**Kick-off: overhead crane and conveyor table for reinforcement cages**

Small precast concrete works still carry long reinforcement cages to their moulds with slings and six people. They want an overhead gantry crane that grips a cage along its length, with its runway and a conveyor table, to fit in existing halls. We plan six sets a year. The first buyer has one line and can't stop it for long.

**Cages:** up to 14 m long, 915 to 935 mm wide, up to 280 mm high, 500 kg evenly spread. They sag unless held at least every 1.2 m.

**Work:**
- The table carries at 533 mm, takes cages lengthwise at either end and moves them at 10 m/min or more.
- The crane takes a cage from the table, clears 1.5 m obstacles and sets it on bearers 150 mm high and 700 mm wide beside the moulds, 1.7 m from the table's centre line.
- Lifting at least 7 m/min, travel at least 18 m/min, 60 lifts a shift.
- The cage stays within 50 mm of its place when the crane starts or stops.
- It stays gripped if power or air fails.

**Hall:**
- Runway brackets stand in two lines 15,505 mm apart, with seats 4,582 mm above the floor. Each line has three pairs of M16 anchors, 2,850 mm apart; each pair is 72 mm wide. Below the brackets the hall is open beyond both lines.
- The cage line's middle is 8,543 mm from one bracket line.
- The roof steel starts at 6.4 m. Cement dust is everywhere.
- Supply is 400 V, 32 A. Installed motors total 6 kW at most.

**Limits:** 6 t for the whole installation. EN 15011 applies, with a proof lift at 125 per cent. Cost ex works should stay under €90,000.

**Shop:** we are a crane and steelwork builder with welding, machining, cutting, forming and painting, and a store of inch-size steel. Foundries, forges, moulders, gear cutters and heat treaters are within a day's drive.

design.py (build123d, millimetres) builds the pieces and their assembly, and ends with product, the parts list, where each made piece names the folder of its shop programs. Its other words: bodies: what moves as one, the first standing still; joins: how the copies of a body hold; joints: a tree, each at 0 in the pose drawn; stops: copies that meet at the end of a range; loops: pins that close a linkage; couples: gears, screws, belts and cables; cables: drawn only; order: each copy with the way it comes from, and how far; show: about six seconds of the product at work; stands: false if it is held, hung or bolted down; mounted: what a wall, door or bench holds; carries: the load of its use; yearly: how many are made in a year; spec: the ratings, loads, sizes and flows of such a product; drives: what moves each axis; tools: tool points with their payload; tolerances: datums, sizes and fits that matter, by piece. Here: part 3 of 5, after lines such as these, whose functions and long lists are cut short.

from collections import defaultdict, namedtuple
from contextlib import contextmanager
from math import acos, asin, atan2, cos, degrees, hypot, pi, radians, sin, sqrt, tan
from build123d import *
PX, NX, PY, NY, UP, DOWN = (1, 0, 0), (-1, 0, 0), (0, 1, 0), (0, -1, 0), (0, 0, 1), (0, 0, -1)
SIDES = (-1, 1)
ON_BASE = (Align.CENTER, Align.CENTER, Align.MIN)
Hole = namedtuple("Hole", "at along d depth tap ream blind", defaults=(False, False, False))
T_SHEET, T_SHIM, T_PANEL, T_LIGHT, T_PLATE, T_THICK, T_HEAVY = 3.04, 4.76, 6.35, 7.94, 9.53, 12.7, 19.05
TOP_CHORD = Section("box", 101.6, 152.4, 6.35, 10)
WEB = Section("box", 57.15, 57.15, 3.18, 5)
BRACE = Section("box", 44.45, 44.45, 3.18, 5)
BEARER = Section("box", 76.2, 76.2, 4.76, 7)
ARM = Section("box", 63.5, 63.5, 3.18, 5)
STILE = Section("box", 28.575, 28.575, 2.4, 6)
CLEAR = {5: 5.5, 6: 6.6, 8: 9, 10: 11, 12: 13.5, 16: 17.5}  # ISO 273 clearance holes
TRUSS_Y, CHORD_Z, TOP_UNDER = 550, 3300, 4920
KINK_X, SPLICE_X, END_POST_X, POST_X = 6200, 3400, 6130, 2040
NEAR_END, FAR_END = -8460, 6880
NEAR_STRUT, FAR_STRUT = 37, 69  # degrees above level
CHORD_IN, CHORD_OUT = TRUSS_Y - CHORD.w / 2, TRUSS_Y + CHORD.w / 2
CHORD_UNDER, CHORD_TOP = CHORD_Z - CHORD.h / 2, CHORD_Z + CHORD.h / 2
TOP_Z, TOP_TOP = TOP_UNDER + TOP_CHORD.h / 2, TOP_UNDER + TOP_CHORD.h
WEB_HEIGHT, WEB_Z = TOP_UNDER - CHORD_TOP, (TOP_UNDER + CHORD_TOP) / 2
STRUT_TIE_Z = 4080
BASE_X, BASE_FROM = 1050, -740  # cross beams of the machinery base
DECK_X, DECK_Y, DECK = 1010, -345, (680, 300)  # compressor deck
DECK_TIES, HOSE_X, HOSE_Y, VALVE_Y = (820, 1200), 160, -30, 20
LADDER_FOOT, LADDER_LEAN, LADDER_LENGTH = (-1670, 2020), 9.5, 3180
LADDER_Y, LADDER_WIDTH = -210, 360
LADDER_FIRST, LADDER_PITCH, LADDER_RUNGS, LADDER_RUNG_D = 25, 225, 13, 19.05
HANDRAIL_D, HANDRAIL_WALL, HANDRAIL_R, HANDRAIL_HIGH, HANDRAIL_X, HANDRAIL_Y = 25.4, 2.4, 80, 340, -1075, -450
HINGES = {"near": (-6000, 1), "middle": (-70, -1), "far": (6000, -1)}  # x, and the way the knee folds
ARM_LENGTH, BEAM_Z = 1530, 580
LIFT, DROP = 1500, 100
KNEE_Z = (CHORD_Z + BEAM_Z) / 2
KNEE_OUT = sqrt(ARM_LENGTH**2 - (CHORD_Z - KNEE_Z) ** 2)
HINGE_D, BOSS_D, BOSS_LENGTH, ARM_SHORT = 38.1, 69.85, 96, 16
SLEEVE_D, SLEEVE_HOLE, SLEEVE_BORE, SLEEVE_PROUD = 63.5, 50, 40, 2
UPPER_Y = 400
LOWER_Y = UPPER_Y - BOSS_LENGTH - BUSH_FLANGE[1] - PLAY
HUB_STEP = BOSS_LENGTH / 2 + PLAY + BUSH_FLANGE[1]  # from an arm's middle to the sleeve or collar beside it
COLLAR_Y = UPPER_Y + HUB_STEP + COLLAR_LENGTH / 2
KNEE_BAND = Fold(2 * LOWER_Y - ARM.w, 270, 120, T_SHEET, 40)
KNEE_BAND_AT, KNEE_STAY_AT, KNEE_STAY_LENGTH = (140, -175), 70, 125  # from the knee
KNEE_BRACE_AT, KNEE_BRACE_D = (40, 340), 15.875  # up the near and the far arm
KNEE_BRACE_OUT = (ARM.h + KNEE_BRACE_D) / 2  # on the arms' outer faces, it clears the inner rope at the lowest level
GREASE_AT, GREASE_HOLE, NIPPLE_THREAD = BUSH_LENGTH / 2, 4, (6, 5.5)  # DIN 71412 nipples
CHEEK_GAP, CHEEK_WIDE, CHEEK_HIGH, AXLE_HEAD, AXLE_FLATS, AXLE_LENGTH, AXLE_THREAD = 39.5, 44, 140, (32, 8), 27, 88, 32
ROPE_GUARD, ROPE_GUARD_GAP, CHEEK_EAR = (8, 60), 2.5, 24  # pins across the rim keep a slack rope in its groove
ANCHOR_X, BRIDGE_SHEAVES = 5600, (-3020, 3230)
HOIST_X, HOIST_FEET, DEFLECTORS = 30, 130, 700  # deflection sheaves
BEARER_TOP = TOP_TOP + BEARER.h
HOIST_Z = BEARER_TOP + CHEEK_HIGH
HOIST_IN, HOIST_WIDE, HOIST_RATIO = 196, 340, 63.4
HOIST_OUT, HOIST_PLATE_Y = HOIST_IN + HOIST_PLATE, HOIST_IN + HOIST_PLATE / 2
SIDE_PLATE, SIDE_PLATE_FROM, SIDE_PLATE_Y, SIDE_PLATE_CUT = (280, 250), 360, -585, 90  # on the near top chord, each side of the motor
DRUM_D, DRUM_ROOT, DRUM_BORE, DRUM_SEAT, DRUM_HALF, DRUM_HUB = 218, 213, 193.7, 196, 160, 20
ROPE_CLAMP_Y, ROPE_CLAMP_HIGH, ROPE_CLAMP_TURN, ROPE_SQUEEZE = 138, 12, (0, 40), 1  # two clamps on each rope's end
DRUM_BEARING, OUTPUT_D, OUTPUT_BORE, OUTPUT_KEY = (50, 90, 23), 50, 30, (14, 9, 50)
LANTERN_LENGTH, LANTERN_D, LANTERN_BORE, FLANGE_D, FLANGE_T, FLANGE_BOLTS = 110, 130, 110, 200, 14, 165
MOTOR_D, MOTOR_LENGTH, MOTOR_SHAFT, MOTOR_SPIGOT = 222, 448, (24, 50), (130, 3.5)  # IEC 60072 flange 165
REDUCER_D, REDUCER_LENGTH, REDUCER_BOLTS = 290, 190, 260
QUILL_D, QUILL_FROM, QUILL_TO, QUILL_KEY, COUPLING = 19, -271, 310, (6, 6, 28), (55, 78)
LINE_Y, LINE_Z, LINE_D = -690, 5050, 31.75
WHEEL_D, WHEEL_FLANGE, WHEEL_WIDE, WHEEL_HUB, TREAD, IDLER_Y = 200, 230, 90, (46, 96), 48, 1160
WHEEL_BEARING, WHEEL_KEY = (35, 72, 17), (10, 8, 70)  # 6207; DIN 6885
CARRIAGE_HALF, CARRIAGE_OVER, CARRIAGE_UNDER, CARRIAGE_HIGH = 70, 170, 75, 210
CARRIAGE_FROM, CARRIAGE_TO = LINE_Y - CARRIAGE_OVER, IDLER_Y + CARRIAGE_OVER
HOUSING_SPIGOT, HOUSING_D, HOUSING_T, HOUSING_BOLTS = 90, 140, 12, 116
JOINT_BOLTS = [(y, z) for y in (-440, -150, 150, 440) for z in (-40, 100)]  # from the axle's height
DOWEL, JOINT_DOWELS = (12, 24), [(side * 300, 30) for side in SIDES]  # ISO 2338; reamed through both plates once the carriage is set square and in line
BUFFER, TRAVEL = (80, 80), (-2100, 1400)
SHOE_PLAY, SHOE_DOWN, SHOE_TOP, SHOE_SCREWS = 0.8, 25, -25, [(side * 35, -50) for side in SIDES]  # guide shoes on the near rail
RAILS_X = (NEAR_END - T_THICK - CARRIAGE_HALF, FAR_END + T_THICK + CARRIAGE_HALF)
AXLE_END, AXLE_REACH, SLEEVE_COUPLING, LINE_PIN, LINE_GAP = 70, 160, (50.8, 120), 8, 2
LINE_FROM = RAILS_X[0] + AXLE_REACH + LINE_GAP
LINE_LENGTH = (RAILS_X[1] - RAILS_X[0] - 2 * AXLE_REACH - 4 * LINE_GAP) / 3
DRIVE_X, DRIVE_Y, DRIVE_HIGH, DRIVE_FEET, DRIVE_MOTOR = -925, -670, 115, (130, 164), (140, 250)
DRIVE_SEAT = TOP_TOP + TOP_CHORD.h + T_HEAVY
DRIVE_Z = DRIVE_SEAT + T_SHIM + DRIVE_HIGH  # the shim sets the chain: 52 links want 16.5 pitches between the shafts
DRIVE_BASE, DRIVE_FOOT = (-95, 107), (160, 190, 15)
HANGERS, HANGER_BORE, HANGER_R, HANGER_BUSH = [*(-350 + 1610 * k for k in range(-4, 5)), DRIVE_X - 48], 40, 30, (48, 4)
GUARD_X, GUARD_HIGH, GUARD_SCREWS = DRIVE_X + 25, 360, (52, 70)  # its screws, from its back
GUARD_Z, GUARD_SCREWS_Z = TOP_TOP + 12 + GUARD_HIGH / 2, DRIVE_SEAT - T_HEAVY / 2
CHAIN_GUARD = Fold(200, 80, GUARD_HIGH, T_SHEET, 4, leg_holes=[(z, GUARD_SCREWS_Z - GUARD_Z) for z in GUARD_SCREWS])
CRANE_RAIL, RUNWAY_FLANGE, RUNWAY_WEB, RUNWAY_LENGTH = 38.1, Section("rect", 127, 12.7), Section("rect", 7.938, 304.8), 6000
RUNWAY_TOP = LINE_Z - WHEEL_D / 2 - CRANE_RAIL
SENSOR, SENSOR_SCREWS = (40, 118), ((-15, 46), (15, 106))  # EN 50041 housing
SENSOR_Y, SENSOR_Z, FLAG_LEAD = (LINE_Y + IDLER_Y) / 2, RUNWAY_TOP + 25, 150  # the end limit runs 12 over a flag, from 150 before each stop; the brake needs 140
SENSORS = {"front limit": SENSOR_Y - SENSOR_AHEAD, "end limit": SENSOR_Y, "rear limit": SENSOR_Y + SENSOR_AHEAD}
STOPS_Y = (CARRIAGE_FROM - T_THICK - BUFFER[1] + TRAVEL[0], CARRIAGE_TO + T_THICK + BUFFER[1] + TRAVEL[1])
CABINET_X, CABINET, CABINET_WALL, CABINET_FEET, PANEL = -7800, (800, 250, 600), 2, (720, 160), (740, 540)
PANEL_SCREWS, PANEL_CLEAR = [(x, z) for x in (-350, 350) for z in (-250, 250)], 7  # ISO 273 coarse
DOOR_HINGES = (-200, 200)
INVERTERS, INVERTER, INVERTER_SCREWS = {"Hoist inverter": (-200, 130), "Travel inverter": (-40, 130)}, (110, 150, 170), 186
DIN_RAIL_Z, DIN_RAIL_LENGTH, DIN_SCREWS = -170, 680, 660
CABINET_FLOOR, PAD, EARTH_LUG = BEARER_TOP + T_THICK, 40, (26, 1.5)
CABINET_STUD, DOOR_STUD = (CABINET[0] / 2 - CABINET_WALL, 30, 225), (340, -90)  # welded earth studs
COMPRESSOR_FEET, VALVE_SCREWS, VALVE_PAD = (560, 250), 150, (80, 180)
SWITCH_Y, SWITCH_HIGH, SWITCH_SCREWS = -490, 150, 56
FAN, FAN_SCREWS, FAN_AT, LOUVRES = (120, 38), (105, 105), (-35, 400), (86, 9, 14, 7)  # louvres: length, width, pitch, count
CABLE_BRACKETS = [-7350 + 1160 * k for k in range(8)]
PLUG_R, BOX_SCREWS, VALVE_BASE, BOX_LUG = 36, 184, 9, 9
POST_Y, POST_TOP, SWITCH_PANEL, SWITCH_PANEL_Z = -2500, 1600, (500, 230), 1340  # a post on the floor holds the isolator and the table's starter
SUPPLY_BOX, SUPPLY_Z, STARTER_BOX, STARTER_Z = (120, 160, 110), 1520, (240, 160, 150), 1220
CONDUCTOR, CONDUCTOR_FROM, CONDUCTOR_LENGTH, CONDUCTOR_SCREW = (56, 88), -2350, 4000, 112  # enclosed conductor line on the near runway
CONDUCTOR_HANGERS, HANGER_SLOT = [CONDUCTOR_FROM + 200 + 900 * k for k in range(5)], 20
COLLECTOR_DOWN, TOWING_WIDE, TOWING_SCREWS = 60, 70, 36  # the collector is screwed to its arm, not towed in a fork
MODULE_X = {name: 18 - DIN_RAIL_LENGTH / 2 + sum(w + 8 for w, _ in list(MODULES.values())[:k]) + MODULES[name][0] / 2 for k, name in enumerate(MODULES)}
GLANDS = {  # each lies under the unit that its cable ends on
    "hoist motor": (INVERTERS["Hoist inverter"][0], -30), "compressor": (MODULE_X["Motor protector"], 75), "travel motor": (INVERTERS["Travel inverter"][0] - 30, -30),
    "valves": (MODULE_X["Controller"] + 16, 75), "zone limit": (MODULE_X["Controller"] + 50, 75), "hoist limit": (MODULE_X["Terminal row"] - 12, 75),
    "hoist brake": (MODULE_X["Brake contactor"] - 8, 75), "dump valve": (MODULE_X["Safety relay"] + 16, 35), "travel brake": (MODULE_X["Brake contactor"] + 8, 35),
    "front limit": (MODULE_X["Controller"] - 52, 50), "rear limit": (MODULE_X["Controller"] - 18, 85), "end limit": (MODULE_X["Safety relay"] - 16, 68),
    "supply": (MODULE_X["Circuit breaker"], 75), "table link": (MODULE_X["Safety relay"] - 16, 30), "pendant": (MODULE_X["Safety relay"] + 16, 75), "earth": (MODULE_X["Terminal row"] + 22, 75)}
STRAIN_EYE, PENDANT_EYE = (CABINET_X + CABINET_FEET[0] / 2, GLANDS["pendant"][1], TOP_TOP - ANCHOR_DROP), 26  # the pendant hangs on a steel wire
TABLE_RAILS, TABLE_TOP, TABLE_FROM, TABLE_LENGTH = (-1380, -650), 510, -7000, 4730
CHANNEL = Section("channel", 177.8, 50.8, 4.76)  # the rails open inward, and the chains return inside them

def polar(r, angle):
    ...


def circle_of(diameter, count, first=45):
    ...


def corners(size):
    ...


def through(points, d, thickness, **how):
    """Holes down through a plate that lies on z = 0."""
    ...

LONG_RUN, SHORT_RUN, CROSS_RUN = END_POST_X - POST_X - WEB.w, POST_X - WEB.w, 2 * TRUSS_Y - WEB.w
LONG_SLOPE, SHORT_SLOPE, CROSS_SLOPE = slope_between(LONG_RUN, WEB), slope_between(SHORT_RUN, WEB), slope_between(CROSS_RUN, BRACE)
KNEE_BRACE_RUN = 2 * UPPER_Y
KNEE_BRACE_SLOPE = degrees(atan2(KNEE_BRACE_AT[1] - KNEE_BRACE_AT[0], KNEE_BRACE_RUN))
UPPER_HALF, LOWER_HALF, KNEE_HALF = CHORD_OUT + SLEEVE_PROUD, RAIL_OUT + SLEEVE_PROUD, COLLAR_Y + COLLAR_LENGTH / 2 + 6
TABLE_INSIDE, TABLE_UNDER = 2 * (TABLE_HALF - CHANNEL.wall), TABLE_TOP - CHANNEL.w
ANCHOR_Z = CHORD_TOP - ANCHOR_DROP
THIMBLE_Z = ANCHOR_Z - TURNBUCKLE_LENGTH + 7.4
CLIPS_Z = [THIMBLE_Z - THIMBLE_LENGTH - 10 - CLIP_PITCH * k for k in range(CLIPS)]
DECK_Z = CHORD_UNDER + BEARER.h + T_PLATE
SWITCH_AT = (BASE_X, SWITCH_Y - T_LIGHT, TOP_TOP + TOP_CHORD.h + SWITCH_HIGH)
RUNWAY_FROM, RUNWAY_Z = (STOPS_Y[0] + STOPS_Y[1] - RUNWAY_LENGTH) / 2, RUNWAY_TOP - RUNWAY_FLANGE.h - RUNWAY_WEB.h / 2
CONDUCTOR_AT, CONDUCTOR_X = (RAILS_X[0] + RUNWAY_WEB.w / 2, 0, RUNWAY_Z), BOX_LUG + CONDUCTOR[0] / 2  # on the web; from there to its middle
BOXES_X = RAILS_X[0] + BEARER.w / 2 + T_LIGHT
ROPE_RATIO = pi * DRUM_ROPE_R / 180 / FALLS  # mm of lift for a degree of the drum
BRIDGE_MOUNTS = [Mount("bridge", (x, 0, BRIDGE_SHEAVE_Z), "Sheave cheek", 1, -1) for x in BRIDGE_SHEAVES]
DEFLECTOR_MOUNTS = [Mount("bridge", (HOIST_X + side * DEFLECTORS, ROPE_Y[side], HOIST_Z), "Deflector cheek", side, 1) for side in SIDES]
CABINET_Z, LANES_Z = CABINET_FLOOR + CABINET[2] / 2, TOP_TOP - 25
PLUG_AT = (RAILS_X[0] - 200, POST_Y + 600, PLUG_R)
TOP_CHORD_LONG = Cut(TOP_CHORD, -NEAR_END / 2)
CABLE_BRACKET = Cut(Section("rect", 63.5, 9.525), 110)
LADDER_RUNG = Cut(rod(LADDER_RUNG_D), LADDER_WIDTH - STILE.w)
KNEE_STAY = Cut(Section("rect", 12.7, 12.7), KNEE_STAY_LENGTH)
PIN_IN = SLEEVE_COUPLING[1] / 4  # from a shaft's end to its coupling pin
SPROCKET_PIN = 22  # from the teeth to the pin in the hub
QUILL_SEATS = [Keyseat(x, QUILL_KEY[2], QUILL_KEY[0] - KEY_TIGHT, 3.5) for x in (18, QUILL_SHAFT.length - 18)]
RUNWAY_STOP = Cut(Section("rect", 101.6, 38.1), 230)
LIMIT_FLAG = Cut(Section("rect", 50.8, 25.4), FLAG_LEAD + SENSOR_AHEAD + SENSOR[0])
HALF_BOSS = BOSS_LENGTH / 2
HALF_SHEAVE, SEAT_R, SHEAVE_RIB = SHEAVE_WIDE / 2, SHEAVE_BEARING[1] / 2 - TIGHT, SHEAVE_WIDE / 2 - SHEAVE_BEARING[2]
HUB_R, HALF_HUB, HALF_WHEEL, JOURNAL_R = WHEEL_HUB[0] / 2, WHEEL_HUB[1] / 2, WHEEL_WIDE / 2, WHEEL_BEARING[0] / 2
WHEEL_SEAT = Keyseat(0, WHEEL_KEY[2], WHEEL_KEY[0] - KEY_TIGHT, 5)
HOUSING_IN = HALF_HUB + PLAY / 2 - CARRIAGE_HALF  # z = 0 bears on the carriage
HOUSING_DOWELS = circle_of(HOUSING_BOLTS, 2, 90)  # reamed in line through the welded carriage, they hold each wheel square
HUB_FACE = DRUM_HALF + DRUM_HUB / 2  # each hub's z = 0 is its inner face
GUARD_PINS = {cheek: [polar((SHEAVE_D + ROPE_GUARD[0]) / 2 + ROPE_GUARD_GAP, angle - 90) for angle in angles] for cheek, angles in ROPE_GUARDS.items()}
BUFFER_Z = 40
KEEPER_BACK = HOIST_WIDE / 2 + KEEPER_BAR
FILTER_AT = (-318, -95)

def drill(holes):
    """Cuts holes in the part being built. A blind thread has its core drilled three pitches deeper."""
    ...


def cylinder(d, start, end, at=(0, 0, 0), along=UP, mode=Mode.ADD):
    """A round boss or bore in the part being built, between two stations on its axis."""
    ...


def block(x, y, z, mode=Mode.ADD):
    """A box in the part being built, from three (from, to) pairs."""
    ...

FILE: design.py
def make_earth_lug():
    """Its barrel points along x."""
    with BuildPart() as part:
        cylinder(16, 0, EARTH_LUG[1])
        block((0, EARTH_LUG[0]), (-4, 4), (0, EARTH_LUG[1]))
        block((EARTH_LUG[0] - 12, EARTH_LUG[0]), (-4, 4), (0, 8))
        cylinder(8.4, 0, EARTH_LUG[1], mode=Mode.SUBTRACT)
    return part.part


def make_cabinet():
    """Stands on z = 0, open toward -y."""
    w, d, h, t = CABINET[0] / 2, CABINET[1] / 2, CABINET[2], CABINET_WALL
    with BuildPart() as part:
        block((-w, w), (-d, d), (0, h))
        block((t - w, w - t), (t - d, d - t), (t, h - t), Mode.SUBTRACT)
        block((20 - w, w - 20), (-d, 0), (20, h - 20), Mode.SUBTRACT)
        for x, z in PANEL_SCREWS:
            cylinder(14, 0, 20, (x, d, h / 2 + z), NY)
            cylinder(6, 4, 20, (x, d, h / 2 + z), NY, Mode.SUBTRACT)
        for x, z in corners((2 * w - 20, h - 20)):
            cylinder(14, 0, 14, (x, -d, h / 2 + z), PY)
            cylinder(6, 0, 14, (x, -d, h / 2 + z), PY, Mode.SUBTRACT)
        for x, y in corners(CABINET_FEET):
            cylinder(CLEAR[8], 0, t, (x, y, 0), mode=Mode.SUBTRACT)
        with BuildSketch(Plane.YZ), Locations(FAN_AT):
            with GridLocations(0, LOUVRES[2], 1, LOUVRES[3]):
                SlotOverall(*LOUVRES[:2])
            with GridLocations(*FAN_SCREWS, 2, 2):
                Circle(CLEAR[5] / 2)
        extrude(amount=w, both=True, mode=Mode.SUBTRACT)
        cylinder(10, 0, 14, CABINET_STUD, NX)
        for z in DOOR_HINGES:
            cylinder(12, -30, 0, (-w - 7, -d, h / 2 + z))
            block((-w - 7, -w), (-d, 20 - d), (h / 2 + z - 30, h / 2 + z))
        for x, y in GLANDS.values():
            cylinder(30, -18, 0, (x, y, 0))
            cylinder(18, -18, t, (x, y, 0), mode=Mode.SUBTRACT)
    return part.part

def make_cabinet_door():
    with BuildPart() as part:
        with BuildSketch():
            RectangleRounded(CABINET[0], CABINET[2], 4)
        extrude(amount=CABINET_WALL)
        cylinder(10, -14, 0, (*DOOR_STUD, 0))
        for y in DOOR_HINGES:
            cylinder(12, 0, 30, (-CABINET[0] / 2 - 7, y, 0), PY)
            block((-CABINET[0] / 2 - 7, -CABINET[0] / 2), (y, y + 30), (0, CABINET_WALL))
        drill(through(corners((CABINET[0] - 20, CABINET[2] - 20)), CLEAR[6], CABINET_WALL))
    return part.part


def make_cabinet_fan():
    side, depth = FAN
    with BuildPart() as part:
        Box(side, side, depth, align=ON_BASE)
        fillet(part.edges().filter_by(Axis.Z), 5)
        cylinder(side - 6, 0, depth, mode=Mode.SUBTRACT)
        cylinder(46, 3, depth)
        with Locations((0, 0, depth - 4)):
            Box(side - 2, 6, 4, align=ON_BASE)
            Box(6, side - 2, 4, align=ON_BASE)
        drill(Hole((x, y, 0), UP, 5, 12) for x, y in corners(FAN_SCREWS))
    return part.part


def make_plug(shroud, length):
    with BuildPart() as part:  # IEC 60309, five poles
        cylinder(2 * PLUG_R, 30, 110)
        cylinder(30, 0, 30)
        cylinder(shroud, 110, 110 + length)
        cylinder(shroud - 6, 112, 110 + length, mode=Mode.SUBTRACT)
    return part.part


def make_inverter():
    w, d, h = INVERTER
    with BuildPart() as part:
        block((-w / 2, w / 2), (-h / 2 - 16, h / 2 + 16), (0, 4))
        block((-w / 2, w / 2), (-h / 2, h / 2), (0, d))
        for k in range(-3, 4):  # heat sink
            block((14 * k - 4, 14 * k + 4), (-h / 2, h / 2), (8, 45), Mode.SUBTRACT)
        drill(through([(0, s * INVERTER_SCREWS / 2) for s in SIDES], CLEAR[5], 4))
    return part.part


def make_din_rail():
    with BuildPart() as part:  # EN 60715, 35 x 7.5
        block((-DIN_RAIL_LENGTH / 2, DIN_RAIL_LENGTH / 2), (-13.5, 13.5), (0, 7.5))
        block((-DIN_RAIL_LENGTH / 2, DIN_RAIL_LENGTH / 2), (-17.5, 17.5), (6.5, 7.5))
        block((-DIN_RAIL_LENGTH / 2, DIN_RAIL_LENGTH / 2), (-12.5, 12.5), (1, 7.5), Mode.SUBTRACT)
        drill(through([(s * DIN_SCREWS / 2, 0) for s in SIDES], CLEAR[5], 1))
    return part.part


def make_rail_module(width, depth):
    """A unit that clips on the rail; z = 0 is the rail's face."""
    with BuildPart() as part:
        block((-width / 2, width / 2), (-45, 45), (-4, depth - 20))
        block((-width / 2, width / 2), (-22, 22), (0, depth))
        block((-width / 2, width / 2), (-17.5, 17.5), (-1, 0), Mode.SUBTRACT)
        block((-width / 2, width / 2), (-14, 14), (-4, 0), Mode.SUBTRACT)  # its hooks reach behind the rail's lips
    return part.part


def make_pendant():
    with BuildPart() as part:
        block((-40, 40), (-35, 35), (-380, -40))
        fillet(part.edges(), 10)
        cylinder(26, -40, 0)
        block((PENDANT_EYE - 3, PENDANT_EYE + 3), (-10, 10), (-40, -10))  # eye for the strain wire
        cylinder(40, 35, 62, (0, 0, -90), NY)  # stop button
        for z in (-90, -150):  # key switch and reset
            cylinder(28, 40, 52, (0, 0, z), PX)
        for k in range(6):
            cylinder(22, 35, 42, (0, 0, -150 - 40 * k), NY)
    return part.part


def make_lugged_box(size, screws):
    with BuildPart() as part:
        Box(*size, align=ON_BASE)
        fillet(part.edges().filter_by(Axis.Z), 8)
        Box(30, screws + 20, BOX_LUG, align=ON_BASE)
        drill(through([(0, s * screws / 2) for s in SIDES], CLEAR[6], BOX_LUG))
    return part.part


def make_isolator_box():
    with BuildPart() as part:
        add(make_lugged_box(SUPPLY_BOX, BOX_SCREWS))
        with Locations((-15, 0, SUPPLY_BOX[2])):  # handle
            Box(64, 64, 10, align=ON_BASE)
            Box(14, 56, 30, align=ON_BASE)
    return part.part


def make_table_starter():
    with BuildPart() as part:
        add(make_lugged_box(STARTER_BOX, BOX_SCREWS))
        cylinder(40, 0, 27, (-60, 0, STARTER_BOX[2]))  # stop button
        for side in SIDES:  # a button for each way
            cylinder(22, 0, 7, (30, side * 35, STARTER_BOX[2]))
    return part.part


def make_conductor_line():
    """Its hangers lie on x = 0 and its slotted underside on z = 0; the conductors are left out."""
    (wide, high), ends = CONDUCTOR, (CONDUCTOR_FROM, CONDUCTOR_FROM + CONDUCTOR_LENGTH)
    room = (ends[0] + 100, ends[1] - 10)  # the feed's terminals fill its first 100
    with BuildPart() as part:
        block((BOX_LUG, BOX_LUG + wide), ends, (0, high))
        block((BOX_LUG + 3, BOX_LUG + wide - 3), room, (3, high - 3), Mode.SUBTRACT)
        block((CONDUCTOR_X - 5, CONDUCTOR_X + 5), room, (0, 3), Mode.SUBTRACT)
        for y in CONDUCTOR_HANGERS:
            block((0, BOX_LUG), (y - HANGER_SLOT, y + HANGER_SLOT), (high / 2, CONDUCTOR_SCREW + 12))
        with BuildSketch(Plane.YZ), Locations(*((y, CONDUCTOR_SCREW) for y in CONDUCTOR_HANGERS)):
            SlotOverall(HANGER_SLOT, CLEAR[6])
        extrude(amount=BOX_LUG, mode=Mode.SUBTRACT)
    return part.part


def make_current_collector():
    """In the conductor line's coordinates: a trolley inside it, and a terminal box below."""
    (wide, high), arm = CONDUCTOR, NEAR_END - CONDUCTOR_AT[0]
    with BuildPart() as part:
        block((BOX_LUG + 4, BOX_LUG + wide - 4), (-100, 100), (3.2, high - 4))
        block((CONDUCTOR_X - 3, CONDUCTOR_X + 3), (-50, 50), (-COLLECTOR_DOWN, 4))
        block((BOX_LUG, arm), (-90, 90), (-COLLECTOR_DOWN - 40, 40 - COLLECTOR_DOWN))
        drill(Hole((arm, side * TOWING_SCREWS / 2, -COLLECTOR_DOWN), NX, 8, 12) for side in SIDES)
    return part.part


# ================================================================ where each copy goes, in the order of assembly
PLACES, BODIES, JOINS, JOINTS, LOOPS, COUPLES, STOPS = defaultdict(list), {"runway": []}, [], [], [], [], []
STEPS, CHEEKS = [[]], {}


def frame(at, x=PX, z=UP):
    return Location(Plane(at, x_dir=x, z_dir=z))


def along_y(at, x=UP, way=1):
    return frame(at, x, (0, way, 0))


def sloping(at, way, angle):
    """For a bar that rises at that angle toward +x (way 1) or -x."""
    c, s = polar(1, angle)
    return frame(at, (way * c, 0, s), (-way * s, 0, c))


def crosswise(x, point, lean):
    """For a plate that stands across the beam with its y leaning toward +y."""
    c, s = polar(1, lean)
    return frame((x, *point), (0, c, -s), PX)


def toward(a, b):
    return 0, b[0] - a[0], b[1] - a[1]


def register(piece, places, body, joins):
    names = []
    for k, place in enumerate(places):
        PLACES[piece].append(place)
        names.append(f"{piece}-{len(PLACES[piece])}")
        BODIES.setdefault(body[k] if isinstance(body, list) else body, []).append(names[-1])
        for kind, mates in joins.items():
            mine = mates[k] if isinstance(mates, list) else mates
            JOINS.extend([names[-1], mate, kind] for mate in ((mine,) if isinstance(mine, str) else mine))
    return names


def step(names, way, travel):
    if way is None:
        STEPS[-1].append({"put": names})
    elif isinstance(way, str):
        STEPS[-1].append({"put": names, "in_place": way})
    elif isinstance(way, list):
        STEPS[-1].append({"put": names, "path": way})
    else:
        STEPS[-1].append({"put": names, "from": [round(v, 6) for v in Vector(way).normalized()], "travel": travel})


def put(piece, places, body, way=None, travel=100, **joins):
    """Places one copy or a list of copies in one step. A join names one mate, a tuple of mates, or a list with an entry for each copy."""
    many = isinstance(places, list)
    names = register(piece, places if many else [places], body, joins)
    step(names, way, travel)
    return names if many else names[0]


def put_unit(parts, place, way=None, travel=100):
    """Places the parts of one bought unit, given as (piece, body, joins)."""
    names = [register(piece, [place], body, joins)[0] for piece, body, joins in parts]
    step(names, way, travel)
    return names


@contextmanager
def aside(group, way, travel=100):
    STEPS.append([])
    yield
    steps = STEPS.pop()
    STEPS[-1].append({"group": group, "steps": steps})
    step(["@" + group], way, travel)


def joint(name, kind, on, moves, at, axis, **words):
    JOINTS.append({"name": name, "type": kind, "on": on, "moves": moves, "at": list(at), "axis": list(axis), **words})


def loop(a, b, at, axis):
    LOOPS.append({"between": [a, b], "at": list(at), "axis": list(axis)})


def sheave_plane(mount):
    """Midway between the cheeks."""
    return frame(mount.at, (mount.ear, 0, 0), (0, -mount.ear * mount.up, 0))


def weld_cheeks(mount, bearer):
    places = [sheave_plane(mount) * Pos(0, 0, face) for face in (CHEEK_GAP / 2, -CHEEK_GAP / 2 - T_PLATE)]
    CHEEKS[mount] = tuple(put(mount.cheek, places, mount.body, (0, 0, mount.up), 50, weld=bearer))


def fit_sheave(mount):
    body, (x, y, z) = mount.body, mount.at
    wheel, way = f"sheave {len(PLACES['Sheave']) + 1}", (0, 0, mount.up)
    with aside(wheel, way, 200):
        disc = put("Sheave", along_y((x, y, z)), wheel)
        for side in SIDES:
            if side > 0:
                put("Sheave spacer", along_y((x, y - SHEAVE_RIB, z)), body, PY, 30)
            put_unit([("Sheave bearing outer ring", wheel, {"press": disc}), ("Sheave bearing inner ring", body, {})], along_y((x, y + side * SHEAVE_RIB, z), way=side), (0, side, 0), 20)
        put("Sheave spacer", [along_y((x, y + side * HALF_SHEAVE, z), way=side) for side in SIDES], body, way, 40)
    outside = CHEEK_GAP / 2 + T_PLATE
    put("Axle nut", along_y((x, y - outside, z), way=-1), body, way, 60)
    put("Sheave axle", along_y((x, y + outside, z), way=-1), body, PY, AXLE_LENGTH + 5)
    put("Rope guard pin", [sheave_plane(mount) * Pos(*pin) for pin in GUARD_PINS[mount.cheek]], body, PY, ROPE_GUARD[1] + 5, press=CHEEKS[mount])
    joint(wheel, "hinge", body, wheel, (x, y, z), PY)


def weld_sleeves(piece, x, y, z, body, hosts):
    for side, host in zip(SIDES, hosts):
        yield put(piece, along_y((x, side * (y + HUB_STEP), z), way=side), body, (0, -side, 0), 120, weld=host)


def press_bushes(x, y, z, body, sleeves):
    for side, sleeve in zip(SIDES, sleeves):
        put("Hinge bush", along_y((x, side * (y + HUB_STEP), z), way=side), body, (0, -side, 0), 50, press=sleeve)
    put("Grease nipple", [frame((x, side * (y + HUB_STEP + GREASE_AT), z + SLEEVE_D / 2)) for side in SIDES], body, UP, 15)


EARTH_PADS = {
    "runway": frame((CONDUCTOR_AT[0], CONDUCTOR_FROM - 110, RUNWAY_Z + 75), PY, PX),
    "bridge": frame((CABINET_X + CABINET_FEET[0] / 2, 260, BEARER_TOP), NX),
    "table": frame((TABLE_FROM + 160, TABLE_RAILS[0] - CHANNEL.h / 2, TABLE_UNDER + 50), NX, NY)}


def fit_earth_lug(where):
    face, body = EARTH_PADS[where] * Pos(0, 0, T_THICK), "bridge" if where == "bridge" else "runway"
    put("Earth lug", face, body, face.z_axis.direction, 20)
    put("Bolt M8x12, thread lock", face * Pos(0, 0, EARTH_LUG[1]), body, face.z_axis.direction, 20)


def lay_runway():
    start, web_z = RUNWAY_FROM, RUNWAY_Z
    step_z = (RUNWAY_WEB.h + RUNWAY_FLANGE.h) / 2
    lower = put("Runway flange", [frame((x, start, web_z - step_z), PY) for x in RAILS_X], "runway")
    webs = put("Runway web", [frame((x, start, web_z), PY) for x in RAILS_X], "runway", UP, weld=lower)
    upper = put("Runway top flange", [frame((x, start, web_z + step_z), PY) for x in RAILS_X], "runway", UP, weld=webs)
    put("Runway rail", [frame((x, STOPS_Y[0], RUNWAY_TOP + CRANE_RAIL / 2), PY) for x in RAILS_X], "runway", UP, weld=upper)
    for side, y in zip(SIDES, STOPS_Y):
        put("Runway stop", [frame((x, y + side * RUNWAY_STOP.section.h / 2, RUNWAY_TOP), UP, PY) for x in RAILS_X], "runway", UP, weld=upper)
    flag_x, flag_z = RAILS_X[0] - (RUNWAY_FLANGE.w + LIMIT_FLAG.section.w) / 2, RUNWAY_TOP - RUNWAY_FLANGE.h + LIMIT_FLAG.section.h / 2
    put("Limit flag", [frame((flag_x, SENSOR_Y + end - side * FLAG_LEAD, flag_z), (0, side, 0)) for side, end in zip(SIDES, TRAVEL)], "runway", NX, weld=upper[0])
    put("Earth pad", EARTH_PADS["runway"], "runway", PX, weld=webs[0])
    fit_earth_lug("runway")


def fit_supply():
    put_unit([("Conductor line", "runway", {}), ("Current collector", "bridge", {})], frame(CONDUCTOR_AT), PX)
    put("Screw M6x16", [frame((CONDUCTOR_AT[0] + BOX_LUG, y, RUNWAY_Z + CONDUCTOR_SCREW), UP, PX) for y in CONDUCTOR_HANGERS], "runway", PX, 20)
    foot = put("Foot plate", frame((RAILS_X[0], POST_Y, 0)), "runway", UP)
    post = put("Switch post", frame((RAILS_X[0], POST_Y, T_PLATE), UP, PX), "runway", UP, weld=foot)
    put("Leg cap", frame((RAILS_X[0], POST_Y, POST_TOP)), "runway", UP, weld=post)
    put("Switch panel", frame((BOXES_X - T_LIGHT, POST_Y, SWITCH_PANEL_Z), DOWN, PX), "runway", PX, weld=post)
    for piece, z in (("Supply box", SUPPLY_Z), ("Table starter", STARTER_Z)):
        box = frame((BOXES_X, POST_Y, z), DOWN, PX)
        put(piece, box, "runway", PX)
        put("Screw M6x16", [box * Pos(0, side * BOX_SCREWS / 2, BOX_LUG) for side in SIDES], "runway", PX, 20)
    put("Crane plug", frame(PLUG_AT, UP, NX), "runway", UP)


def weld_truss(side):
    """One side of the bridge, welded flat in a jig."""
    y, out = side * TRUSS_Y, (0, side, 0)
    middle = put("Middle bottom chord", frame((0, y, CHORD_Z), NX), "bridge")
    inner = put("Inner bottom chord", frame((0, y, CHORD_Z)), "bridge", PX, weld=middle)
    near = put("Near bottom chord", frame((-SPLICE_X, y, CHORD_Z), NX), "bridge", NX, weld=middle)
    far = put("Far bottom chord", frame((SPLICE_X, y, CHORD_Z)), "bridge", PX, weld=inner)
    stands = [frame((x, y, CHORD_TOP), UP, PX) for x in (-END_POST_X, -POST_X, 0, POST_X, END_POST_X)]
    posts = put("Truss post", stands, "bridge", UP, weld=[near, middle, (middle, inner), inner, far])
    length = TOP_CHORD_LONG.length
    tops = [put("Long top chord", frame((NEAR_END, y, TOP_Z)), "bridge", UP, weld=posts[0])]
    tops.append(put("Long top chord", frame((-length, y, TOP_Z)), "bridge", UP, weld=(tops[0], *posts[1:3])))
    tops.append(put("Long top chord", frame((0, y, TOP_Z)), "bridge", UP, weld=(tops[1], *posts[2:4])))
    tops.append(put("Short top chord", frame((length, y, TOP_Z)), "bridge", UP, weld=(tops[2], posts[4])))
    struts = [
        put("Near end strut", sloping((-KINK_X, y, CHORD_Z), -1, NEAR_STRUT), "bridge", out, 150, weld=(near, tops[0])),
        put("Far end strut", sloping((KINK_X, y, CHORD_Z), 1, FAR_STRUT), "bridge", out, 150, weld=(far, tops[3]))]
    feet = [WEB_Z - run * tan(radians(slope)) / 2 for run, slope in ((LONG_RUN, LONG_SLOPE), (SHORT_RUN, SHORT_SLOPE))]
    put("Long diagonal", [sloping((s * (END_POST_X - WEB.w / 2), y, feet[0]), -s, LONG_SLOPE) for s in SIDES], "bridge", out, 150, weld=[tuple(posts[:2]), tuple(posts[3:])])
    put("Short diagonal", [sloping((s * WEB.w / 2, y, feet[1]), s, SHORT_SLOPE) for s in SIDES], "bridge", out, 150, weld=[tuple(posts[1:3]), tuple(posts[2:4])])
    return {"bottom": [near, middle, inner, far], "top": tops, "posts": posts, "struts": struts}


def weld_bridge():
    """Gives the names of what later pieces are pressed into."""
    trusses = [weld_truss(-1)]
    tie_z = CHORD_UNDER + BEARER.h / 2
    tie_x = [-END_POST_X - 10, BRIDGE_SHEAVES[0], HOSE_X, *DECK_TIES, BRIDGE_SHEAVES[1], END_POST_X + 10]

    def chord(truss, level, x):
        splices = (-SPLICE_X, 0, SPLICE_X) if level == "bottom" else (NEAR_END / 2, 0, -NEAR_END / 2)
        return truss[level][sum(x > splice for splice in splices)]

    def both(level, x):
        return tuple(chord(truss, level, x) for truss in trusses)

    ties = put("Cross tie", [frame((x, -CHORD_IN, tie_z), PY) for x in tie_x], "bridge", PY, weld=[both("bottom", x) for x in tie_x])
    c, s = polar(1, CROSS_SLOPE)
    rise, far_ends = CROSS_RUN / 2 * s / c, []
    for x, post in zip((-END_POST_X, 0, END_POST_X), trusses[0]["posts"][::2]):
        halves = [frame((x, side * CROSS_RUN / 2, WEB_Z - side * rise), (0, -side * c, side * s), (0, side * s, side * c)) for side in SIDES]
        brace = put("Cross brace", frame((x, -CROSS_RUN / 2, WEB_Z - rise), (0, c, s), (0, -s, c)), "bridge", PY, weld=post)
        put("Half brace", halves[0], "bridge", NX if x > 0 else PX, 80, weld=(post, brace))
        far_ends.append((brace, put("Half brace", halves[1], "bridge", PY, weld=brace)))
    with aside("far truss", PY, 200):
        trusses.append(weld_truss(1))
    JOINS.extend([brace, post, "weld"] for ends, post in zip(far_ends, trusses[1]["posts"][::2]) for brace in ends)
    JOINS.extend([tie, chord(trusses[1], "bottom", x), "weld"] for tie, x in zip(ties, tie_x))
    for k, (way, angle) in enumerate(((-1, NEAR_STRUT), (1, FAR_STRUT))):
        c, s = polar(1, angle)
        at = (way * (KINK_X + (STRUT_TIE_Z - CHORD_Z) * c / s), -CHORD_IN, STRUT_TIE_Z)
        put("Strut tie", frame(at, PY, (-way * s, 0, c)), "bridge", (way * s, 0, -c), weld=tuple(truss["struts"][k] for truss in trusses))
    for k, (x, way) in enumerate(((NEAR_END - T_THICK, NX), (FAR_END, PX))):
        put("Joint plate", frame((x, 0, LINE_Z), PY, PX), "bridge", way, weld=tuple(truss["top"][-k] for truss in trusses))
    put("Towing arm", frame((NEAR_END, 0, RUNWAY_Z - COLLECTOR_DOWN), NY, PX), "bridge", PX, weld="Joint plate-1")

    lean = Vector(sin(radians(LADDER_LEAN)), 0, cos(radians(LADDER_LEAN)))
    front, foot = Vector(-lean.Z, 0, lean.X), Vector(LADDER_FOOT[0], 0, LADDER_FOOT[1])
    behind = foot - front * (STILE.h + BRACE.h) / 2
    stays = [behind + lean * (z - behind.Z) / lean.Z for z in (CHORD_Z, TOP_Z)]
    ladder_ties = put("Ladder tie", [frame(at + (0, -CHORD_IN, 0), PY, front) for at in stays], "bridge", UP, weld=[both("bottom", stays[0].X), both("top", stays[1].X)])
    near_stile = put("Ladder stile", frame(foot + (0, LADDER_Y - LADDER_WIDTH / 2, 0), lean, front), "bridge", front, weld=tuple(ladder_ties))
    far_stile = put("Ladder stile", frame(foot + (0, LADDER_Y + LADDER_WIDTH / 2, 0), lean, front), "bridge", front, weld=tuple(ladder_ties))
    rungs = [frame(foot + lean * (LADDER_FIRST + LADDER_PITCH * k) + (0, LADDER_Y - LADDER_RUNG.length / 2, 0), PY) for k in range(LADDER_RUNGS + 1)]
    put("Ladder rung", rungs, "bridge", front, 60, weld=(near_stile, far_stile))

    put("Cable bracket", [frame((x, -CHORD_IN, LANES_Z - 6.5 - CABLE_BRACKET.section.h / 2), PY) for x in CABLE_BRACKETS], "bridge", UP, weld=[chord(trusses[0], "top", x) for x in CABLE_BRACKETS])

    def pair_of_bearers(middle, half, level="top"):
        places, z = [middle + side * half for side in SIDES], (TOP_TOP if level == "top" else CHORD_TOP) + BEARER.h / 2
        pair = put("Cross bearer", [frame((x, -CHORD_OUT, z), PY) for x in places], "bridge", UP, 60, weld=[both(level, x) for x in places])
        for side in SIDES:
            put("Bearer cap", [along_y((x, side * CHORD_OUT, z), PX, side) for x in places], "bridge", (0, side, 0), 30, weld=pair)
        return pair

    with aside("hoist frame", UP):
        feet = tuple(pair_of_bearers(HOIST_X, HOIST_FEET))
        for side, piece in zip(SIDES, ("Hoist motor plate", "Hoist reducer plate")):
            put(piece, along_y((HOIST_X, side * HOIST_IN, HOIST_Z), (-side, 0, 0), side), "bridge", UP, weld=feet)
    bearers, under = pair_of_bearers(HOIST_X, DEFLECTORS), pair_of_bearers(CABINET_X, CABINET_FEET[0] / 2)
    for side in SIDES:
        x = HOIST_X + side * SIDE_PLATE_FROM
        put("Hoist side plate", along_y((x, SIDE_PLATE_Y + side * T_LIGHT / 2, TOP_TOP), (side, 0, 0), -side), "bridge", UP, weld=chord(trusses[0], "top", x))
    put("Cabinet pad", [frame((CABINET_X + x, y, BEARER_TOP)) for x, y in corners(CABINET_FEET)], "bridge", UP, weld=[under[x > 0] for x, _ in corners(CABINET_FEET)])
    put("Earth pad", EARTH_PADS["bridge"], "bridge", UP, weld=under[1])
    put("Anchor lug", frame(STRAIN_EYE, NX, NY) * Pos(0, 0, -T_THICK / 2), "bridge", DOWN, weld=under[1])
    bases = [put(piece, frame((x, y, TOP_TOP + TOP_CHORD.h / 2), PY), "bridge", UP, weld=both("top", x)) for piece, x, y in (("Base beam", -BASE_X, BASE_FROM), ("Short base beam", BASE_X, -CHORD_OUT))]
    for side, ends in zip(SIDES, ((BASE_FROM, -CHORD_OUT), (CHORD_OUT, CHORD_OUT))):
        put("Base beam cap", [along_y((s * BASE_X, y, TOP_TOP + TOP_CHORD.h / 2), PX, side) for s, y in zip(SIDES, ends)], "bridge", (0, side, 0), 30, weld=bases)
    base_top = TOP_TOP + TOP_CHORD.h
    put("Grab rail", frame((HANDRAIL_X, HANDRAIL_Y, base_top)), "bridge", UP, weld=(bases[0], bearers[0]))
    put("Travel drive base", frame((-BASE_X, DRIVE_Y, base_top)), "bridge", UP, weld=bases[0])
    put("Switch bracket", frame((BASE_X, SWITCH_Y, base_top), PX, NY), "bridge", UP, weld=bases[1])
    for mount, bearer in zip(DEFLECTOR_MOUNTS + BRIDGE_MOUNTS, (*bearers, ties[1], ties[-2])):
        weld_cheeks(mount, bearer)
    anchors = pair_of_bearers(0, ANCHOR_X, "bottom")
    put("Anchor lug", [frame((s * ANCHOR_X, T_THICK / 2, ANCHOR_Z), NX, NY) for s in SIDES], "bridge", DOWN, weld=anchors)
    put("Valve pad", frame((HOSE_X, HOSE_Y, CHORD_UNDER), PX, DOWN), "bridge", DOWN, weld=ties[2])
    put("Compressor deck", frame((DECK_X, DECK_Y, DECK_Z - T_PLATE)), "bridge", UP, weld=tuple(ties[3:5]))
    hangers = put("Shaft hanger", [frame((x - T_THICK / 2, LINE_Y, LINE_Z), UP, PX) for x in HANGERS], "bridge", NY, weld=[chord(trusses[0], "top", x) for x in HANGERS])
    sleeves = {name: list(weld_sleeves("Chord sleeve", x, UPPER_Y, CHORD_Z, "bridge", both("bottom", x))) for name, (x, _) in HINGES.items()}
    return hangers, sleeves


def fit_line_shaft(hangers):
    """Gives the end couplings and the sprocket."""
    put("Shaft bush", [frame((x + T_THICK / 2, LINE_Y, LINE_Z), UP, NX) for x in HANGERS], "bridge", PX, 22, press=hangers, snap=hangers)
    sprocket = put("Travel sprocket", frame((DRIVE_X, LINE_Y, LINE_Z), PY, PX), "line shaft", DOWN, 150)
    starts = [LINE_FROM + k * (LINE_LENGTH + LINE_GAP) for k in range(4)]
    couplings = [frame((x - LINE_GAP / 2, LINE_Y, LINE_Z), PY, PX) for x in starts]

    def pin(x, mates):
        put("Coupling pin", along_y((x, LINE_Y, LINE_Z)), "line shaft", NY, 60, press=mates)

    sleeves = []
    for k in (2, 1, 0):
        shaft = put("Driven line shaft" if k == 1 else "Line shaft", frame((starts[k], LINE_Y, LINE_Z), PX, PY), "line shaft", NX, round(starts[k] - LINE_FROM + LINE_LENGTH))
        if k == 2:
            sleeves.append(put("Sleeve coupling", couplings[3], "line shaft", PX))
        pin(starts[k] + LINE_LENGTH - PIN_IN, (shaft, sleeves[-1]))
        if k == 1:
            put("Sprocket pin", along_y((DRIVE_X - SPROCKET_PIN, LINE_Y, LINE_Z)), "line shaft", NY, 70, press=(shaft, sprocket))
        sleeves.append(put("Sleeve coupling", couplings[k], "line shaft", [[-70, 0, 0], [0, -100, 0]]))
        pin(starts[k] + PIN_IN, (shaft, sleeves[-1]))
    joint("line shaft", "hinge", "bridge", "line shaft", (RAILS_X[0] + HALF_HUB + WHEEL_BEARING[2] / 2, LINE_Y, LINE_Z), PX)
    return (sleeves[-1], sleeves[0]), sprocket


def fit_carriage(k, coupling):
    x, inward, end = RAILS_X[k], -SIDES[k], ("near", "far")[k]
    under, middle, idler = LINE_Z - CARRIAGE_UNDER, (LINE_Y + IDLER_Y) / 2, f"{end} idle wheel"
    axles, wheels = [], []

    def side_plate(side):
        return frame((x + side * (CARRIAGE_HALF - T_THICK / 2) - T_THICK / 2, 0, LINE_Z), PY, PX)

    def housing(side, y, body):
        """Gives the inner ring."""
        out = (side, 0, 0)
        place = frame((x + side * CARRIAGE_HALF, y, LINE_Z), UP, out)
        with aside(f"wheel bearing {len(PLACES['Wheel bearing housing']) + 1}", out, 120):
            seat = put("Wheel bearing housing", place, "bridge")
            rings = put_unit([("Wheel bearing outer ring", "bridge", {}), ("Wheel bearing inner ring", body, {})], place * Pos(0, 0, HOUSING_IN), (-side, 0, 0), 30)
        put("Bolt M10x25, thread lock", [place * Pos(a, b, HOUSING_T) for a, b in circle_of(HOUSING_BOLTS, 4)], "bridge", out, 35)
        put("Dowel", [place * Pos(a, b, HOUSING_T - DOWEL[1]) for a, b in HOUSING_DOWELS], "bridge", out, 30, press=(seat, sides[side != inward]))
        return rings[1]

    with aside(f"{end} carriage", (-inward, 0, 0), 150):
        bottom = put("Carriage bottom plate", frame((x, middle, under - T_LIGHT)), "bridge")
        sides = (put("Carriage inner plate", side_plate(inward), "bridge", UP, weld=bottom), put("Carriage outer plate", side_plate(-inward), "bridge", UP, weld=bottom))
        put("Carriage top plate", frame((x, middle, under + CARRIAGE_HIGH)), "bridge", UP, weld=sides)
        ends = [frame((x, y, LINE_Z), (-side, 0, 0), (0, side, 0)) for side, y in zip(SIDES, (CARRIAGE_FROM, CARRIAGE_TO))]
        for side, place in zip(SIDES, ends):
            put("Buffer plate", place, "bridge", (0, side, 0), weld=sides)
        for side, place in zip(SIDES, ends):
            put("Buffer", place * Pos(0, BUFFER_Z, T_THICK), "bridge", (0, side, 0), 30)
            if k == 0:
                put("Guide shoe", place * Pos(0, 0, T_THICK), "bridge", (0, side, 0), 30)
                put("Bolt M8x20, thread lock", [place * Pos(a, b, T_THICK + T_PLATE) for a, b in SHOE_SCREWS], "bridge", (0, side, 0), 30)
        for y, body, axle in ((LINE_Y, "line shaft", "Driven axle"), (IDLER_Y, idler, "Idle axle")):
            centre = frame((x, y, LINE_Z), UP, (inward, 0, 0))
            outer_ring = housing(-inward, y, body)
            wheels.append(put("Travel wheel", centre, body, DOWN, 220))
            with aside(f"{end} {axle.lower()}", (inward, 0, 0), 170):
                axles.append(put(axle, centre, body, press=outer_ring))
                put("Wheel key", frame((x, y, LINE_Z + JOURNAL_R - WHEEL_SEAT.depth)), body, UP, 20, press=axles[-1])
            JOINS.append([housing(inward, y, body), axles[-1], "press"])
    face = x + inward * (CARRIAGE_HALF + T_THICK)
    put("Bolt M12x25, thread lock", [frame((face, y, LINE_Z + z), UP, (inward, 0, 0)) for y, z in JOINT_BOLTS], "bridge", (inward, 0, 0), 30)
    put("Dowel", [frame((face, y, LINE_Z + z), UP, (-inward, 0, 0)) for y, z in JOINT_DOWELS], "bridge", (inward, 0, 0), 30, press=(sides[0], f"Joint plate-{k + 1}"))
    put("Coupling pin", along_y((x + inward * (AXLE_REACH - PIN_IN), LINE_Y, LINE_Z)), "line shaft", NY, 60, press=(axles[0], coupling))
    joint(idler, "hinge", "bridge", idler, (x, IDLER_Y, LINE_Z), PX)
    COUPLES.append({"follows": idler, "drive": "travel", "between": [wheels[1], f"Runway rail-{k + 1}"], "friction": True})
    if k == 0:
        COUPLES.append({"follows": "line shaft", "drive": "travel", "between": [wheels[0], "Runway rail-1"], "friction": True})


def fit_travel_drive(sprocket):
    at, run = (-BASE_X, DRIVE_Y, DRIVE_Z), toward((LINE_Y, LINE_Z), (DRIVE_Y, DRIVE_Z))
    put("Drive shim", frame((-BASE_X, DRIVE_Y, DRIVE_SEAT)), "bridge", UP, 20)
    with aside("travel drive", UP, 250):
        _, output = put_unit([("Travel gearmotor", "bridge", {}), ("Travel gearmotor shaft", "travel motor", {})], frame(at))
        driver = put("Travel sprocket", frame((DRIVE_X, DRIVE_Y, DRIVE_Z), UP, PX), "travel motor", PX, 60)
        put("Sprocket pin", frame((DRIVE_X - SPROCKET_PIN, DRIVE_Y, DRIVE_Z)), "travel motor", UP, 70, press=(output, driver))
    put("Bolt M10x35, thread lock", [frame((at[0] + x, at[1] + y, DRIVE_Z - DRIVE_HIGH + DRIVE_FOOT[2])) for x, y in corners(DRIVE_FEET)], "bridge", UP, 40)
    chain = put("Travel chain", frame((DRIVE_X, LINE_Y, LINE_Z), run, PX), "bridge", "opened")
    put("Chain guard", frame((GUARD_X, DRIVE_Y, GUARD_Z), NY, NX), "bridge", PX)
    for side in SIDES:
        put("Screw M6x16", [along_y((GUARD_X - z, DRIVE_Y + side * CHAIN_GUARD.across / 2, GUARD_SCREWS_Z), way=side) for z in GUARD_SCREWS], "bridge", (0, side, 0), 20)
    joint("travel motor", "hinge", "bridge", "travel motor", at, PX)
    COUPLES.append({"follows": "travel motor", "drive": "line shaft", "between": [driver, sprocket], "belt": chain})

def fit_hoist():
    def axis(y, way=1):
        return along_y((HOIST_X, y, HOIST_Z), way=way)

    def bolts(piece, y, way, circle, first=45):
        """Each bolt comes in sideways, between the flanges, before it enters its hole."""
        for a, b in circle_of(circle, 4, first):
            place = axis(y, way) * Pos(a, b)
            sideways = [-100 if place.position.X < HOIST_X - 1 else 100, 0, 0]
            put(piece, place, "bridge", [[0, 40 * way, 0], *([sideways] if a < -1 else []), [0, 0, 350]])

    put("Motor lantern", axis(-HOIST_OUT, -1), "bridge", NY, 60)
    bolts("Bolt M10x30, thread lock", -HOIST_OUT - FLANGE_T, -1, FLANGE_BOLTS)
    with aside("drum", [[0, DRUM_BEARING[2] + 2, 0], [0, 0, 320]]):
        drum = put("Rope drum", axis(0), "drum")
        journal = put("Idle drum hub", axis(DRUM_HUB - HUB_FACE, -1), "drum", NY, 40, weld=drum)
        put("Driven drum hub", axis(HUB_FACE - DRUM_HUB), "drum", PY, 70, weld=drum)
        put_unit([("Drum bearing outer ring", "bridge", {}), ("Drum bearing inner ring", "drum", {"press": journal})], axis(-HOIST_IN, -1), NY, 30)
    reducer = put_unit([("Hoist reducer", "bridge", {}), ("Hoist reducer output", "drum", {}), ("Hoist reducer input", "hoist rotor", {})], axis(HOIST_OUT), PY, 130)
    bolts("Bolt M12x35, thread lock", HOIST_IN, -1, REDUCER_BOLTS)
    with aside("quill shaft", NY, 660):
        quill = put("Quill shaft", frame((HOIST_X, QUILL_FROM, HOIST_Z), PY), "hoist rotor")
        put("Quill key", [frame((HOIST_X, QUILL_FROM + seat.middle, HOIST_Z + QUILL_D / 2 - seat.depth), PY) for seat in QUILL_SEATS], "hoist rotor", UP, 20, press=quill)
    flange = -HOIST_OUT - LANTERN_LENGTH
    coupling = put("Hoist coupling", axis(flange + MOTOR_SHAFT[1], -1), "hoist rotor", NY, 120, press=quill)
    put_unit([("Hoist motor", "bridge", {}), ("Hoist motor rotor", "hoist rotor", {"press": coupling})], axis(flange, -1), NY, 80)
    bolts("Bolt M10x30, thread lock", flange + FLANGE_T, 1, FLANGE_BOLTS, 0)
    for turn in ROPE_CLAMP_TURN:
        c, s = polar(1, turn)
        clamps = [frame((HOIST_X, side * ROPE_CLAMP_Y, HOIST_Z), (side * c, 0, side * s), (-s, 0, c)) * Pos(0, 0, DRUM_D / 2) for side in SIDES]
        put("Rope clamp", clamps, "drum", (-s, 0, c), 40)
        put("Bolt M10x25, thread lock", [place * Pos(0, 0, ROPE_CLAMP_HIGH) for place in clamps], "drum", (-s, 0, c), 30)
    for side in SIDES:
        put("Rope keeper", frame((HOIST_X, 0, HOIST_Z - T_HEAVY / 2), (side, 0, 0)), "bridge", (side, 0, 0), 60)
        put("Screw M8x55, thread lock", [frame((HOIST_X + side * KEEPER_BACK, end * HOIST_PLATE_Y, HOIST_Z), UP, (side, 0, 0)) for end in SIDES], "bridge", (side, 0, 0), 60)
    joint("drum", "hinge", "bridge", "drum", (HOIST_X, 0, HOIST_Z), PY, range=[-DROP / ROPE_RATIO, LIFT / ROPE_RATIO])
    joint("hoist rotor", "hinge", "bridge", "hoist rotor", (HOIST_X, 0, HOIST_Z), PY)
    COUPLES.append({"follows": "hoist rotor", "drive": "drum", "ratio": -HOIST_RATIO, "between": [reducer[2], reducer[1]], "unit": True})
    COUPLES.append({"follows": "hoist", "drive": "drum", "ratio": -ROPE_RATIO, "drum": drum})
    for mount in DEFLECTOR_MOUNTS + BRIDGE_MOUNTS:
        fit_sheave(mount)


def fit_rope_ends():
    pins = [(side * ANCHOR_X, 0, ANCHOR_Z) for side in SIDES]
    buckles = [put("Turnbuckle", frame(at), "bridge", [[0, 0, -200], [-side * 1000, 0, 0]]) for side, at in zip(SIDES, pins)]
    put("Bolt M12x50", [along_y(at, way=-1) * Pos(0, 0, 16) for at in pins], "bridge", NY, 55)
    put("Nut M12", [along_y(at) * Pos(0, 0, 16) for at in pins], "bridge", PY, 25)
    put("Thimble", [frame((x, 0, THIMBLE_Z)) for x, _, _ in pins], "bridge", "opened", linked=buckles)
    put("Rope clip", [frame((x, 0, z)) for x, _, _ in pins for z in CLIPS_Z], "bridge", "opened")


def fit_electrics():
    deck = frame((DECK_X, DECK_Y, DECK_Z))
    put("Compressor", deck, "bridge", UP, 50)
    put("Bolt M8x20, thread lock", [deck * Pos(x, y, 10) for x, y in corners(COMPRESSOR_FEET)], "bridge", [[0, 0, 350], [150, 0, 0], [0, 0, 2000]])
    put("Filter regulator", frame((DECK_X + FILTER_AT[0], DECK_Y + FILTER_AT[1], DECK_Z - T_PLATE), PX, DOWN), "bridge", DOWN, 30)
    junction = frame((HOSE_X, HOSE_Y, CHORD_UNDER - T_LIGHT), PX, DOWN)
    put("Junction box", junction, "bridge", DOWN)
    put("Screw M6x16", [junction * Pos(0, side * VALVE_SCREWS / 2, BOX_LUG) for side in SIDES], "bridge", DOWN, 20)
    switch = frame(SWITCH_AT, PX, NY)
    put("Travel limit switch", switch, "bridge", NY, 50)
    put("Screw M6x16", [switch * Pos(side * SWITCH_SCREWS / 2, 0, 8) for side in SIDES], "bridge", NY, 20)
    for name, y in SENSORS.items():
        sensor = frame((RAILS_X[0] - CARRIAGE_HALF, y, SENSOR_Z), NY, NX)
        put("End limit sensor" if name == "end limit" else "Working limit sensor", sensor, "bridge", NX, 50)
        put("Screw M5x50", [sensor * Pos(-a, b, SENSOR[0]) for a, b in SENSOR_SCREWS], "bridge", NX, 55)
    fit_earth_lug("bridge")
    floor = frame((CABINET_X, 0, CABINET_FLOOR))
    put("Cabinet", floor, "bridge", UP, 50)
    put("Bolt M8x12, thread lock", [floor * Pos(x, y, CABINET_WALL) for x, y in corners(CABINET_FEET)], "bridge", UP, 20)
    panel = frame((CABINET_X, CABINET[1] / 2 - 20, CABINET_Z), PX, NY)
    face = panel * Pos(0, 0, T_PANEL)
    with aside("panel", NY, 300):
        put("Mounting panel", panel, "bridge")
        for piece, (x, z) in INVERTERS.items():
            put(piece, face * Pos(x, z), "bridge", NY, 30)
            put("Screw M5x10, thread lock", [face * Pos(x, z + side * INVERTER_SCREWS / 2, 4) for side in SIDES], "bridge", NY, 15)
        rail = put("DIN rail", face * Pos(0, DIN_RAIL_Z), "bridge", NY, 20)
        put("Screw M5x8, thread lock", [face * Pos(side * DIN_SCREWS / 2, DIN_RAIL_Z, 1) for side in SIDES], "bridge", NY, 15)
        for piece, x in MODULE_X.items():
            put(piece, face * Pos(x, DIN_RAIL_Z, 7.5), "bridge", PX, DIN_RAIL_LENGTH, clamp=rail)
    put("Screw M6x16", [face * Pos(x, z) for x, z in PANEL_SCREWS], "bridge", NY, 20)
    fan = frame((CABINET_X + CABINET[0] / 2 - CABINET_WALL, FAN_AT[0], CABINET_FLOOR + FAN_AT[1]), UP, NX)
    put("Cabinet fan", fan, "bridge", [[-30, 0, 0], [0, -220, 0]])
    put("Screw M5x12", [fan * Pos(a, b, -CABINET_WALL) * Rot(180, 0, 0) for a, b in corners(FAN_SCREWS)], "bridge", PX, 15)
    door = frame((CABINET_X, -CABINET[1] / 2, CABINET_Z), PX, NY)
    put("Cabinet door", door, "bridge", NY, 50)
    put("Screw M6x16", [door * Pos(x, z, CABINET_WALL) for x, z in corners((CABINET[0] - 20, CABINET[2] - 20))], "bridge", NY, 20)


def weld_arm(root, way, y, body, bushed):
    """An arm with a boss at each end. Gives the tube and the bosses."""
    square, at = way.cross(Vector(PY)), root + (0, y, 0)
    tube = put("Knee arm", frame(at + way * ARM_SHORT, way, square), body)
    first = put("Pinned boss", along_y(at, square), body, -way, 60, weld=tube)
    second = put("Knee boss" if bushed else "Pinned boss", along_y(at + way * ARM_LENGTH, square), body, way, 60, weld=tube)
    return tube, first, second


def hang_linkage(name):
    """Gives what pins the lower arms to the beam later."""
    (x, fold), upper, lower = HINGES[name], f"{name} upper arms", f"{name} lower arms"
    top, knee, foot = Vector(x, 0, CHORD_Z), Vector(x + fold * KNEE_OUT, 0, KNEE_Z), Vector(x, 0, BEAM_Z)
    down, up = (knee - top) / ARM_LENGTH, (knee - foot) / ARM_LENGTH
    upper_face, lower_face = down.cross(Vector(PY)) * fold, up.cross(Vector(PY)) * -fold  # square to the arms, on the knee's side
    uppers, lowers = [], []

    def upper_arm(side):
        uppers.append(weld_arm(top, down, side * UPPER_Y, upper, True))

    def bushes(side, boss):
        for face in SIDES:
            put("Hinge bush", along_y(knee + (0, side * UPPER_Y + face * HALF_BOSS, 0), way=-face), upper, (0, face, 0), 50, press=boss)
        square = down.cross(Vector(PY))
        put("Grease nipple", frame(knee + (0, side * UPPER_Y, 0) + square * BOSS_D / 2, PY, square), upper, square, 15)

    def pins(piece, at, y, square, body, shaft, hubs, travel=75):
        put(piece, [frame(at + (0, side * y, 0), PY, square) for side in SIDES], body, square, travel, press=[(shaft, hub) for hub in hubs])

    if name == "middle":
        with aside(upper, DOWN):
            upper_arm(-1)
            start = knee - down * KNEE_BRACE_AT[0] + upper_face * KNEE_BRACE_OUT + (0, -KNEE_BRACE_RUN / 2, 0)
            c, s = polar(1, KNEE_BRACE_SLOPE)
            brace = put("Knee brace", frame(start, Vector(PY) * c - down * s, upper_face), upper, upper_face, weld=uppers[0][0])
            with aside("middle far upper arm", PY):
                upper_arm(1)
            JOINS.append([brace, uppers[1][0], "weld"])
            for side, arm in zip(SIDES, uppers):
                bushes(side, arm[2])
    else:
        for side in SIDES:
            with aside(f"{name} upper arm {len(uppers) + 1}", DOWN):
                upper_arm(side)
                bushes(side, uppers[-1][2])
    shaft = put("Upper hinge shaft", frame(top - (0, UPPER_HALF, 0), PY, upper_face), upper, NY, 1250)
    pins("Boss pin", top, UPPER_Y, upper_face, upper, shaft, [arm[1] for arm in uppers], 300)

    if name == "near":
        with aside(lower, -up):
            lowers.append(weld_arm(foot, up, -LOWER_Y, lower, False))
            band = put("Knee guard", frame(knee + (KNEE_BAND_AT[0], 0, KNEE_BAND_AT[1]), NY, NX), lower, PY, weld=lowers[0][0])
            with aside("near far lower arm", PY):
                lowers.append(weld_arm(foot, up, LOWER_Y, lower, False))
            JOINS.append([band, lowers[1][0], "weld"])
            root = knee - up * KNEE_STAY_AT + lower_face * ARM.h / 2
            stays = [frame(root + (0, side * (KNEE_BAND.across + KNEE_STAY.section.w) / 2, 0), lower_face, up) for side in SIDES]
            put("Knee guard stay", stays, lower, lower_face, 150, weld=[(band, arm[0]) for arm in lowers])
    else:
        for side in SIDES:
            with aside(f"{name} lower arm {len(lowers) + 1}", -up):
                lowers.append(weld_arm(foot, up, side * LOWER_Y, lower, False))
    shaft = put("Knee shaft", frame(knee - (0, KNEE_HALF, 0), PY, lower_face), lower, NY, 1050)
    pins("Boss pin", knee, LOWER_Y, lower_face, lower, shaft, [arm[2] for arm in lowers])
    collars = [put("Knee collar", along_y(knee + (0, side * COLLAR_Y, 0), lower_face), lower, (0, side, 0), 50) for side in SIDES]
    pins("Sprocket pin", knee, COLLAR_Y, lower_face, lower, shaft, collars)
    joint(f"{name} upper hinge", "hinge", "bridge", upper, top, PY)
    joint(f"{name} knee", "hinge", upper, lower, knee, PY)
    loop(lower, "beam", foot, PY)

    def pin_to_beam():
        shaft = put("Lower hinge shaft", frame(foot - (0, LOWER_HALF, 0), PY, lower_face), lower, PY, 1000)
        pins("Boss pin", foot, LOWER_Y, lower_face, lower, shaft, [arm[1] for arm in lowers])

    return pin_to_beam
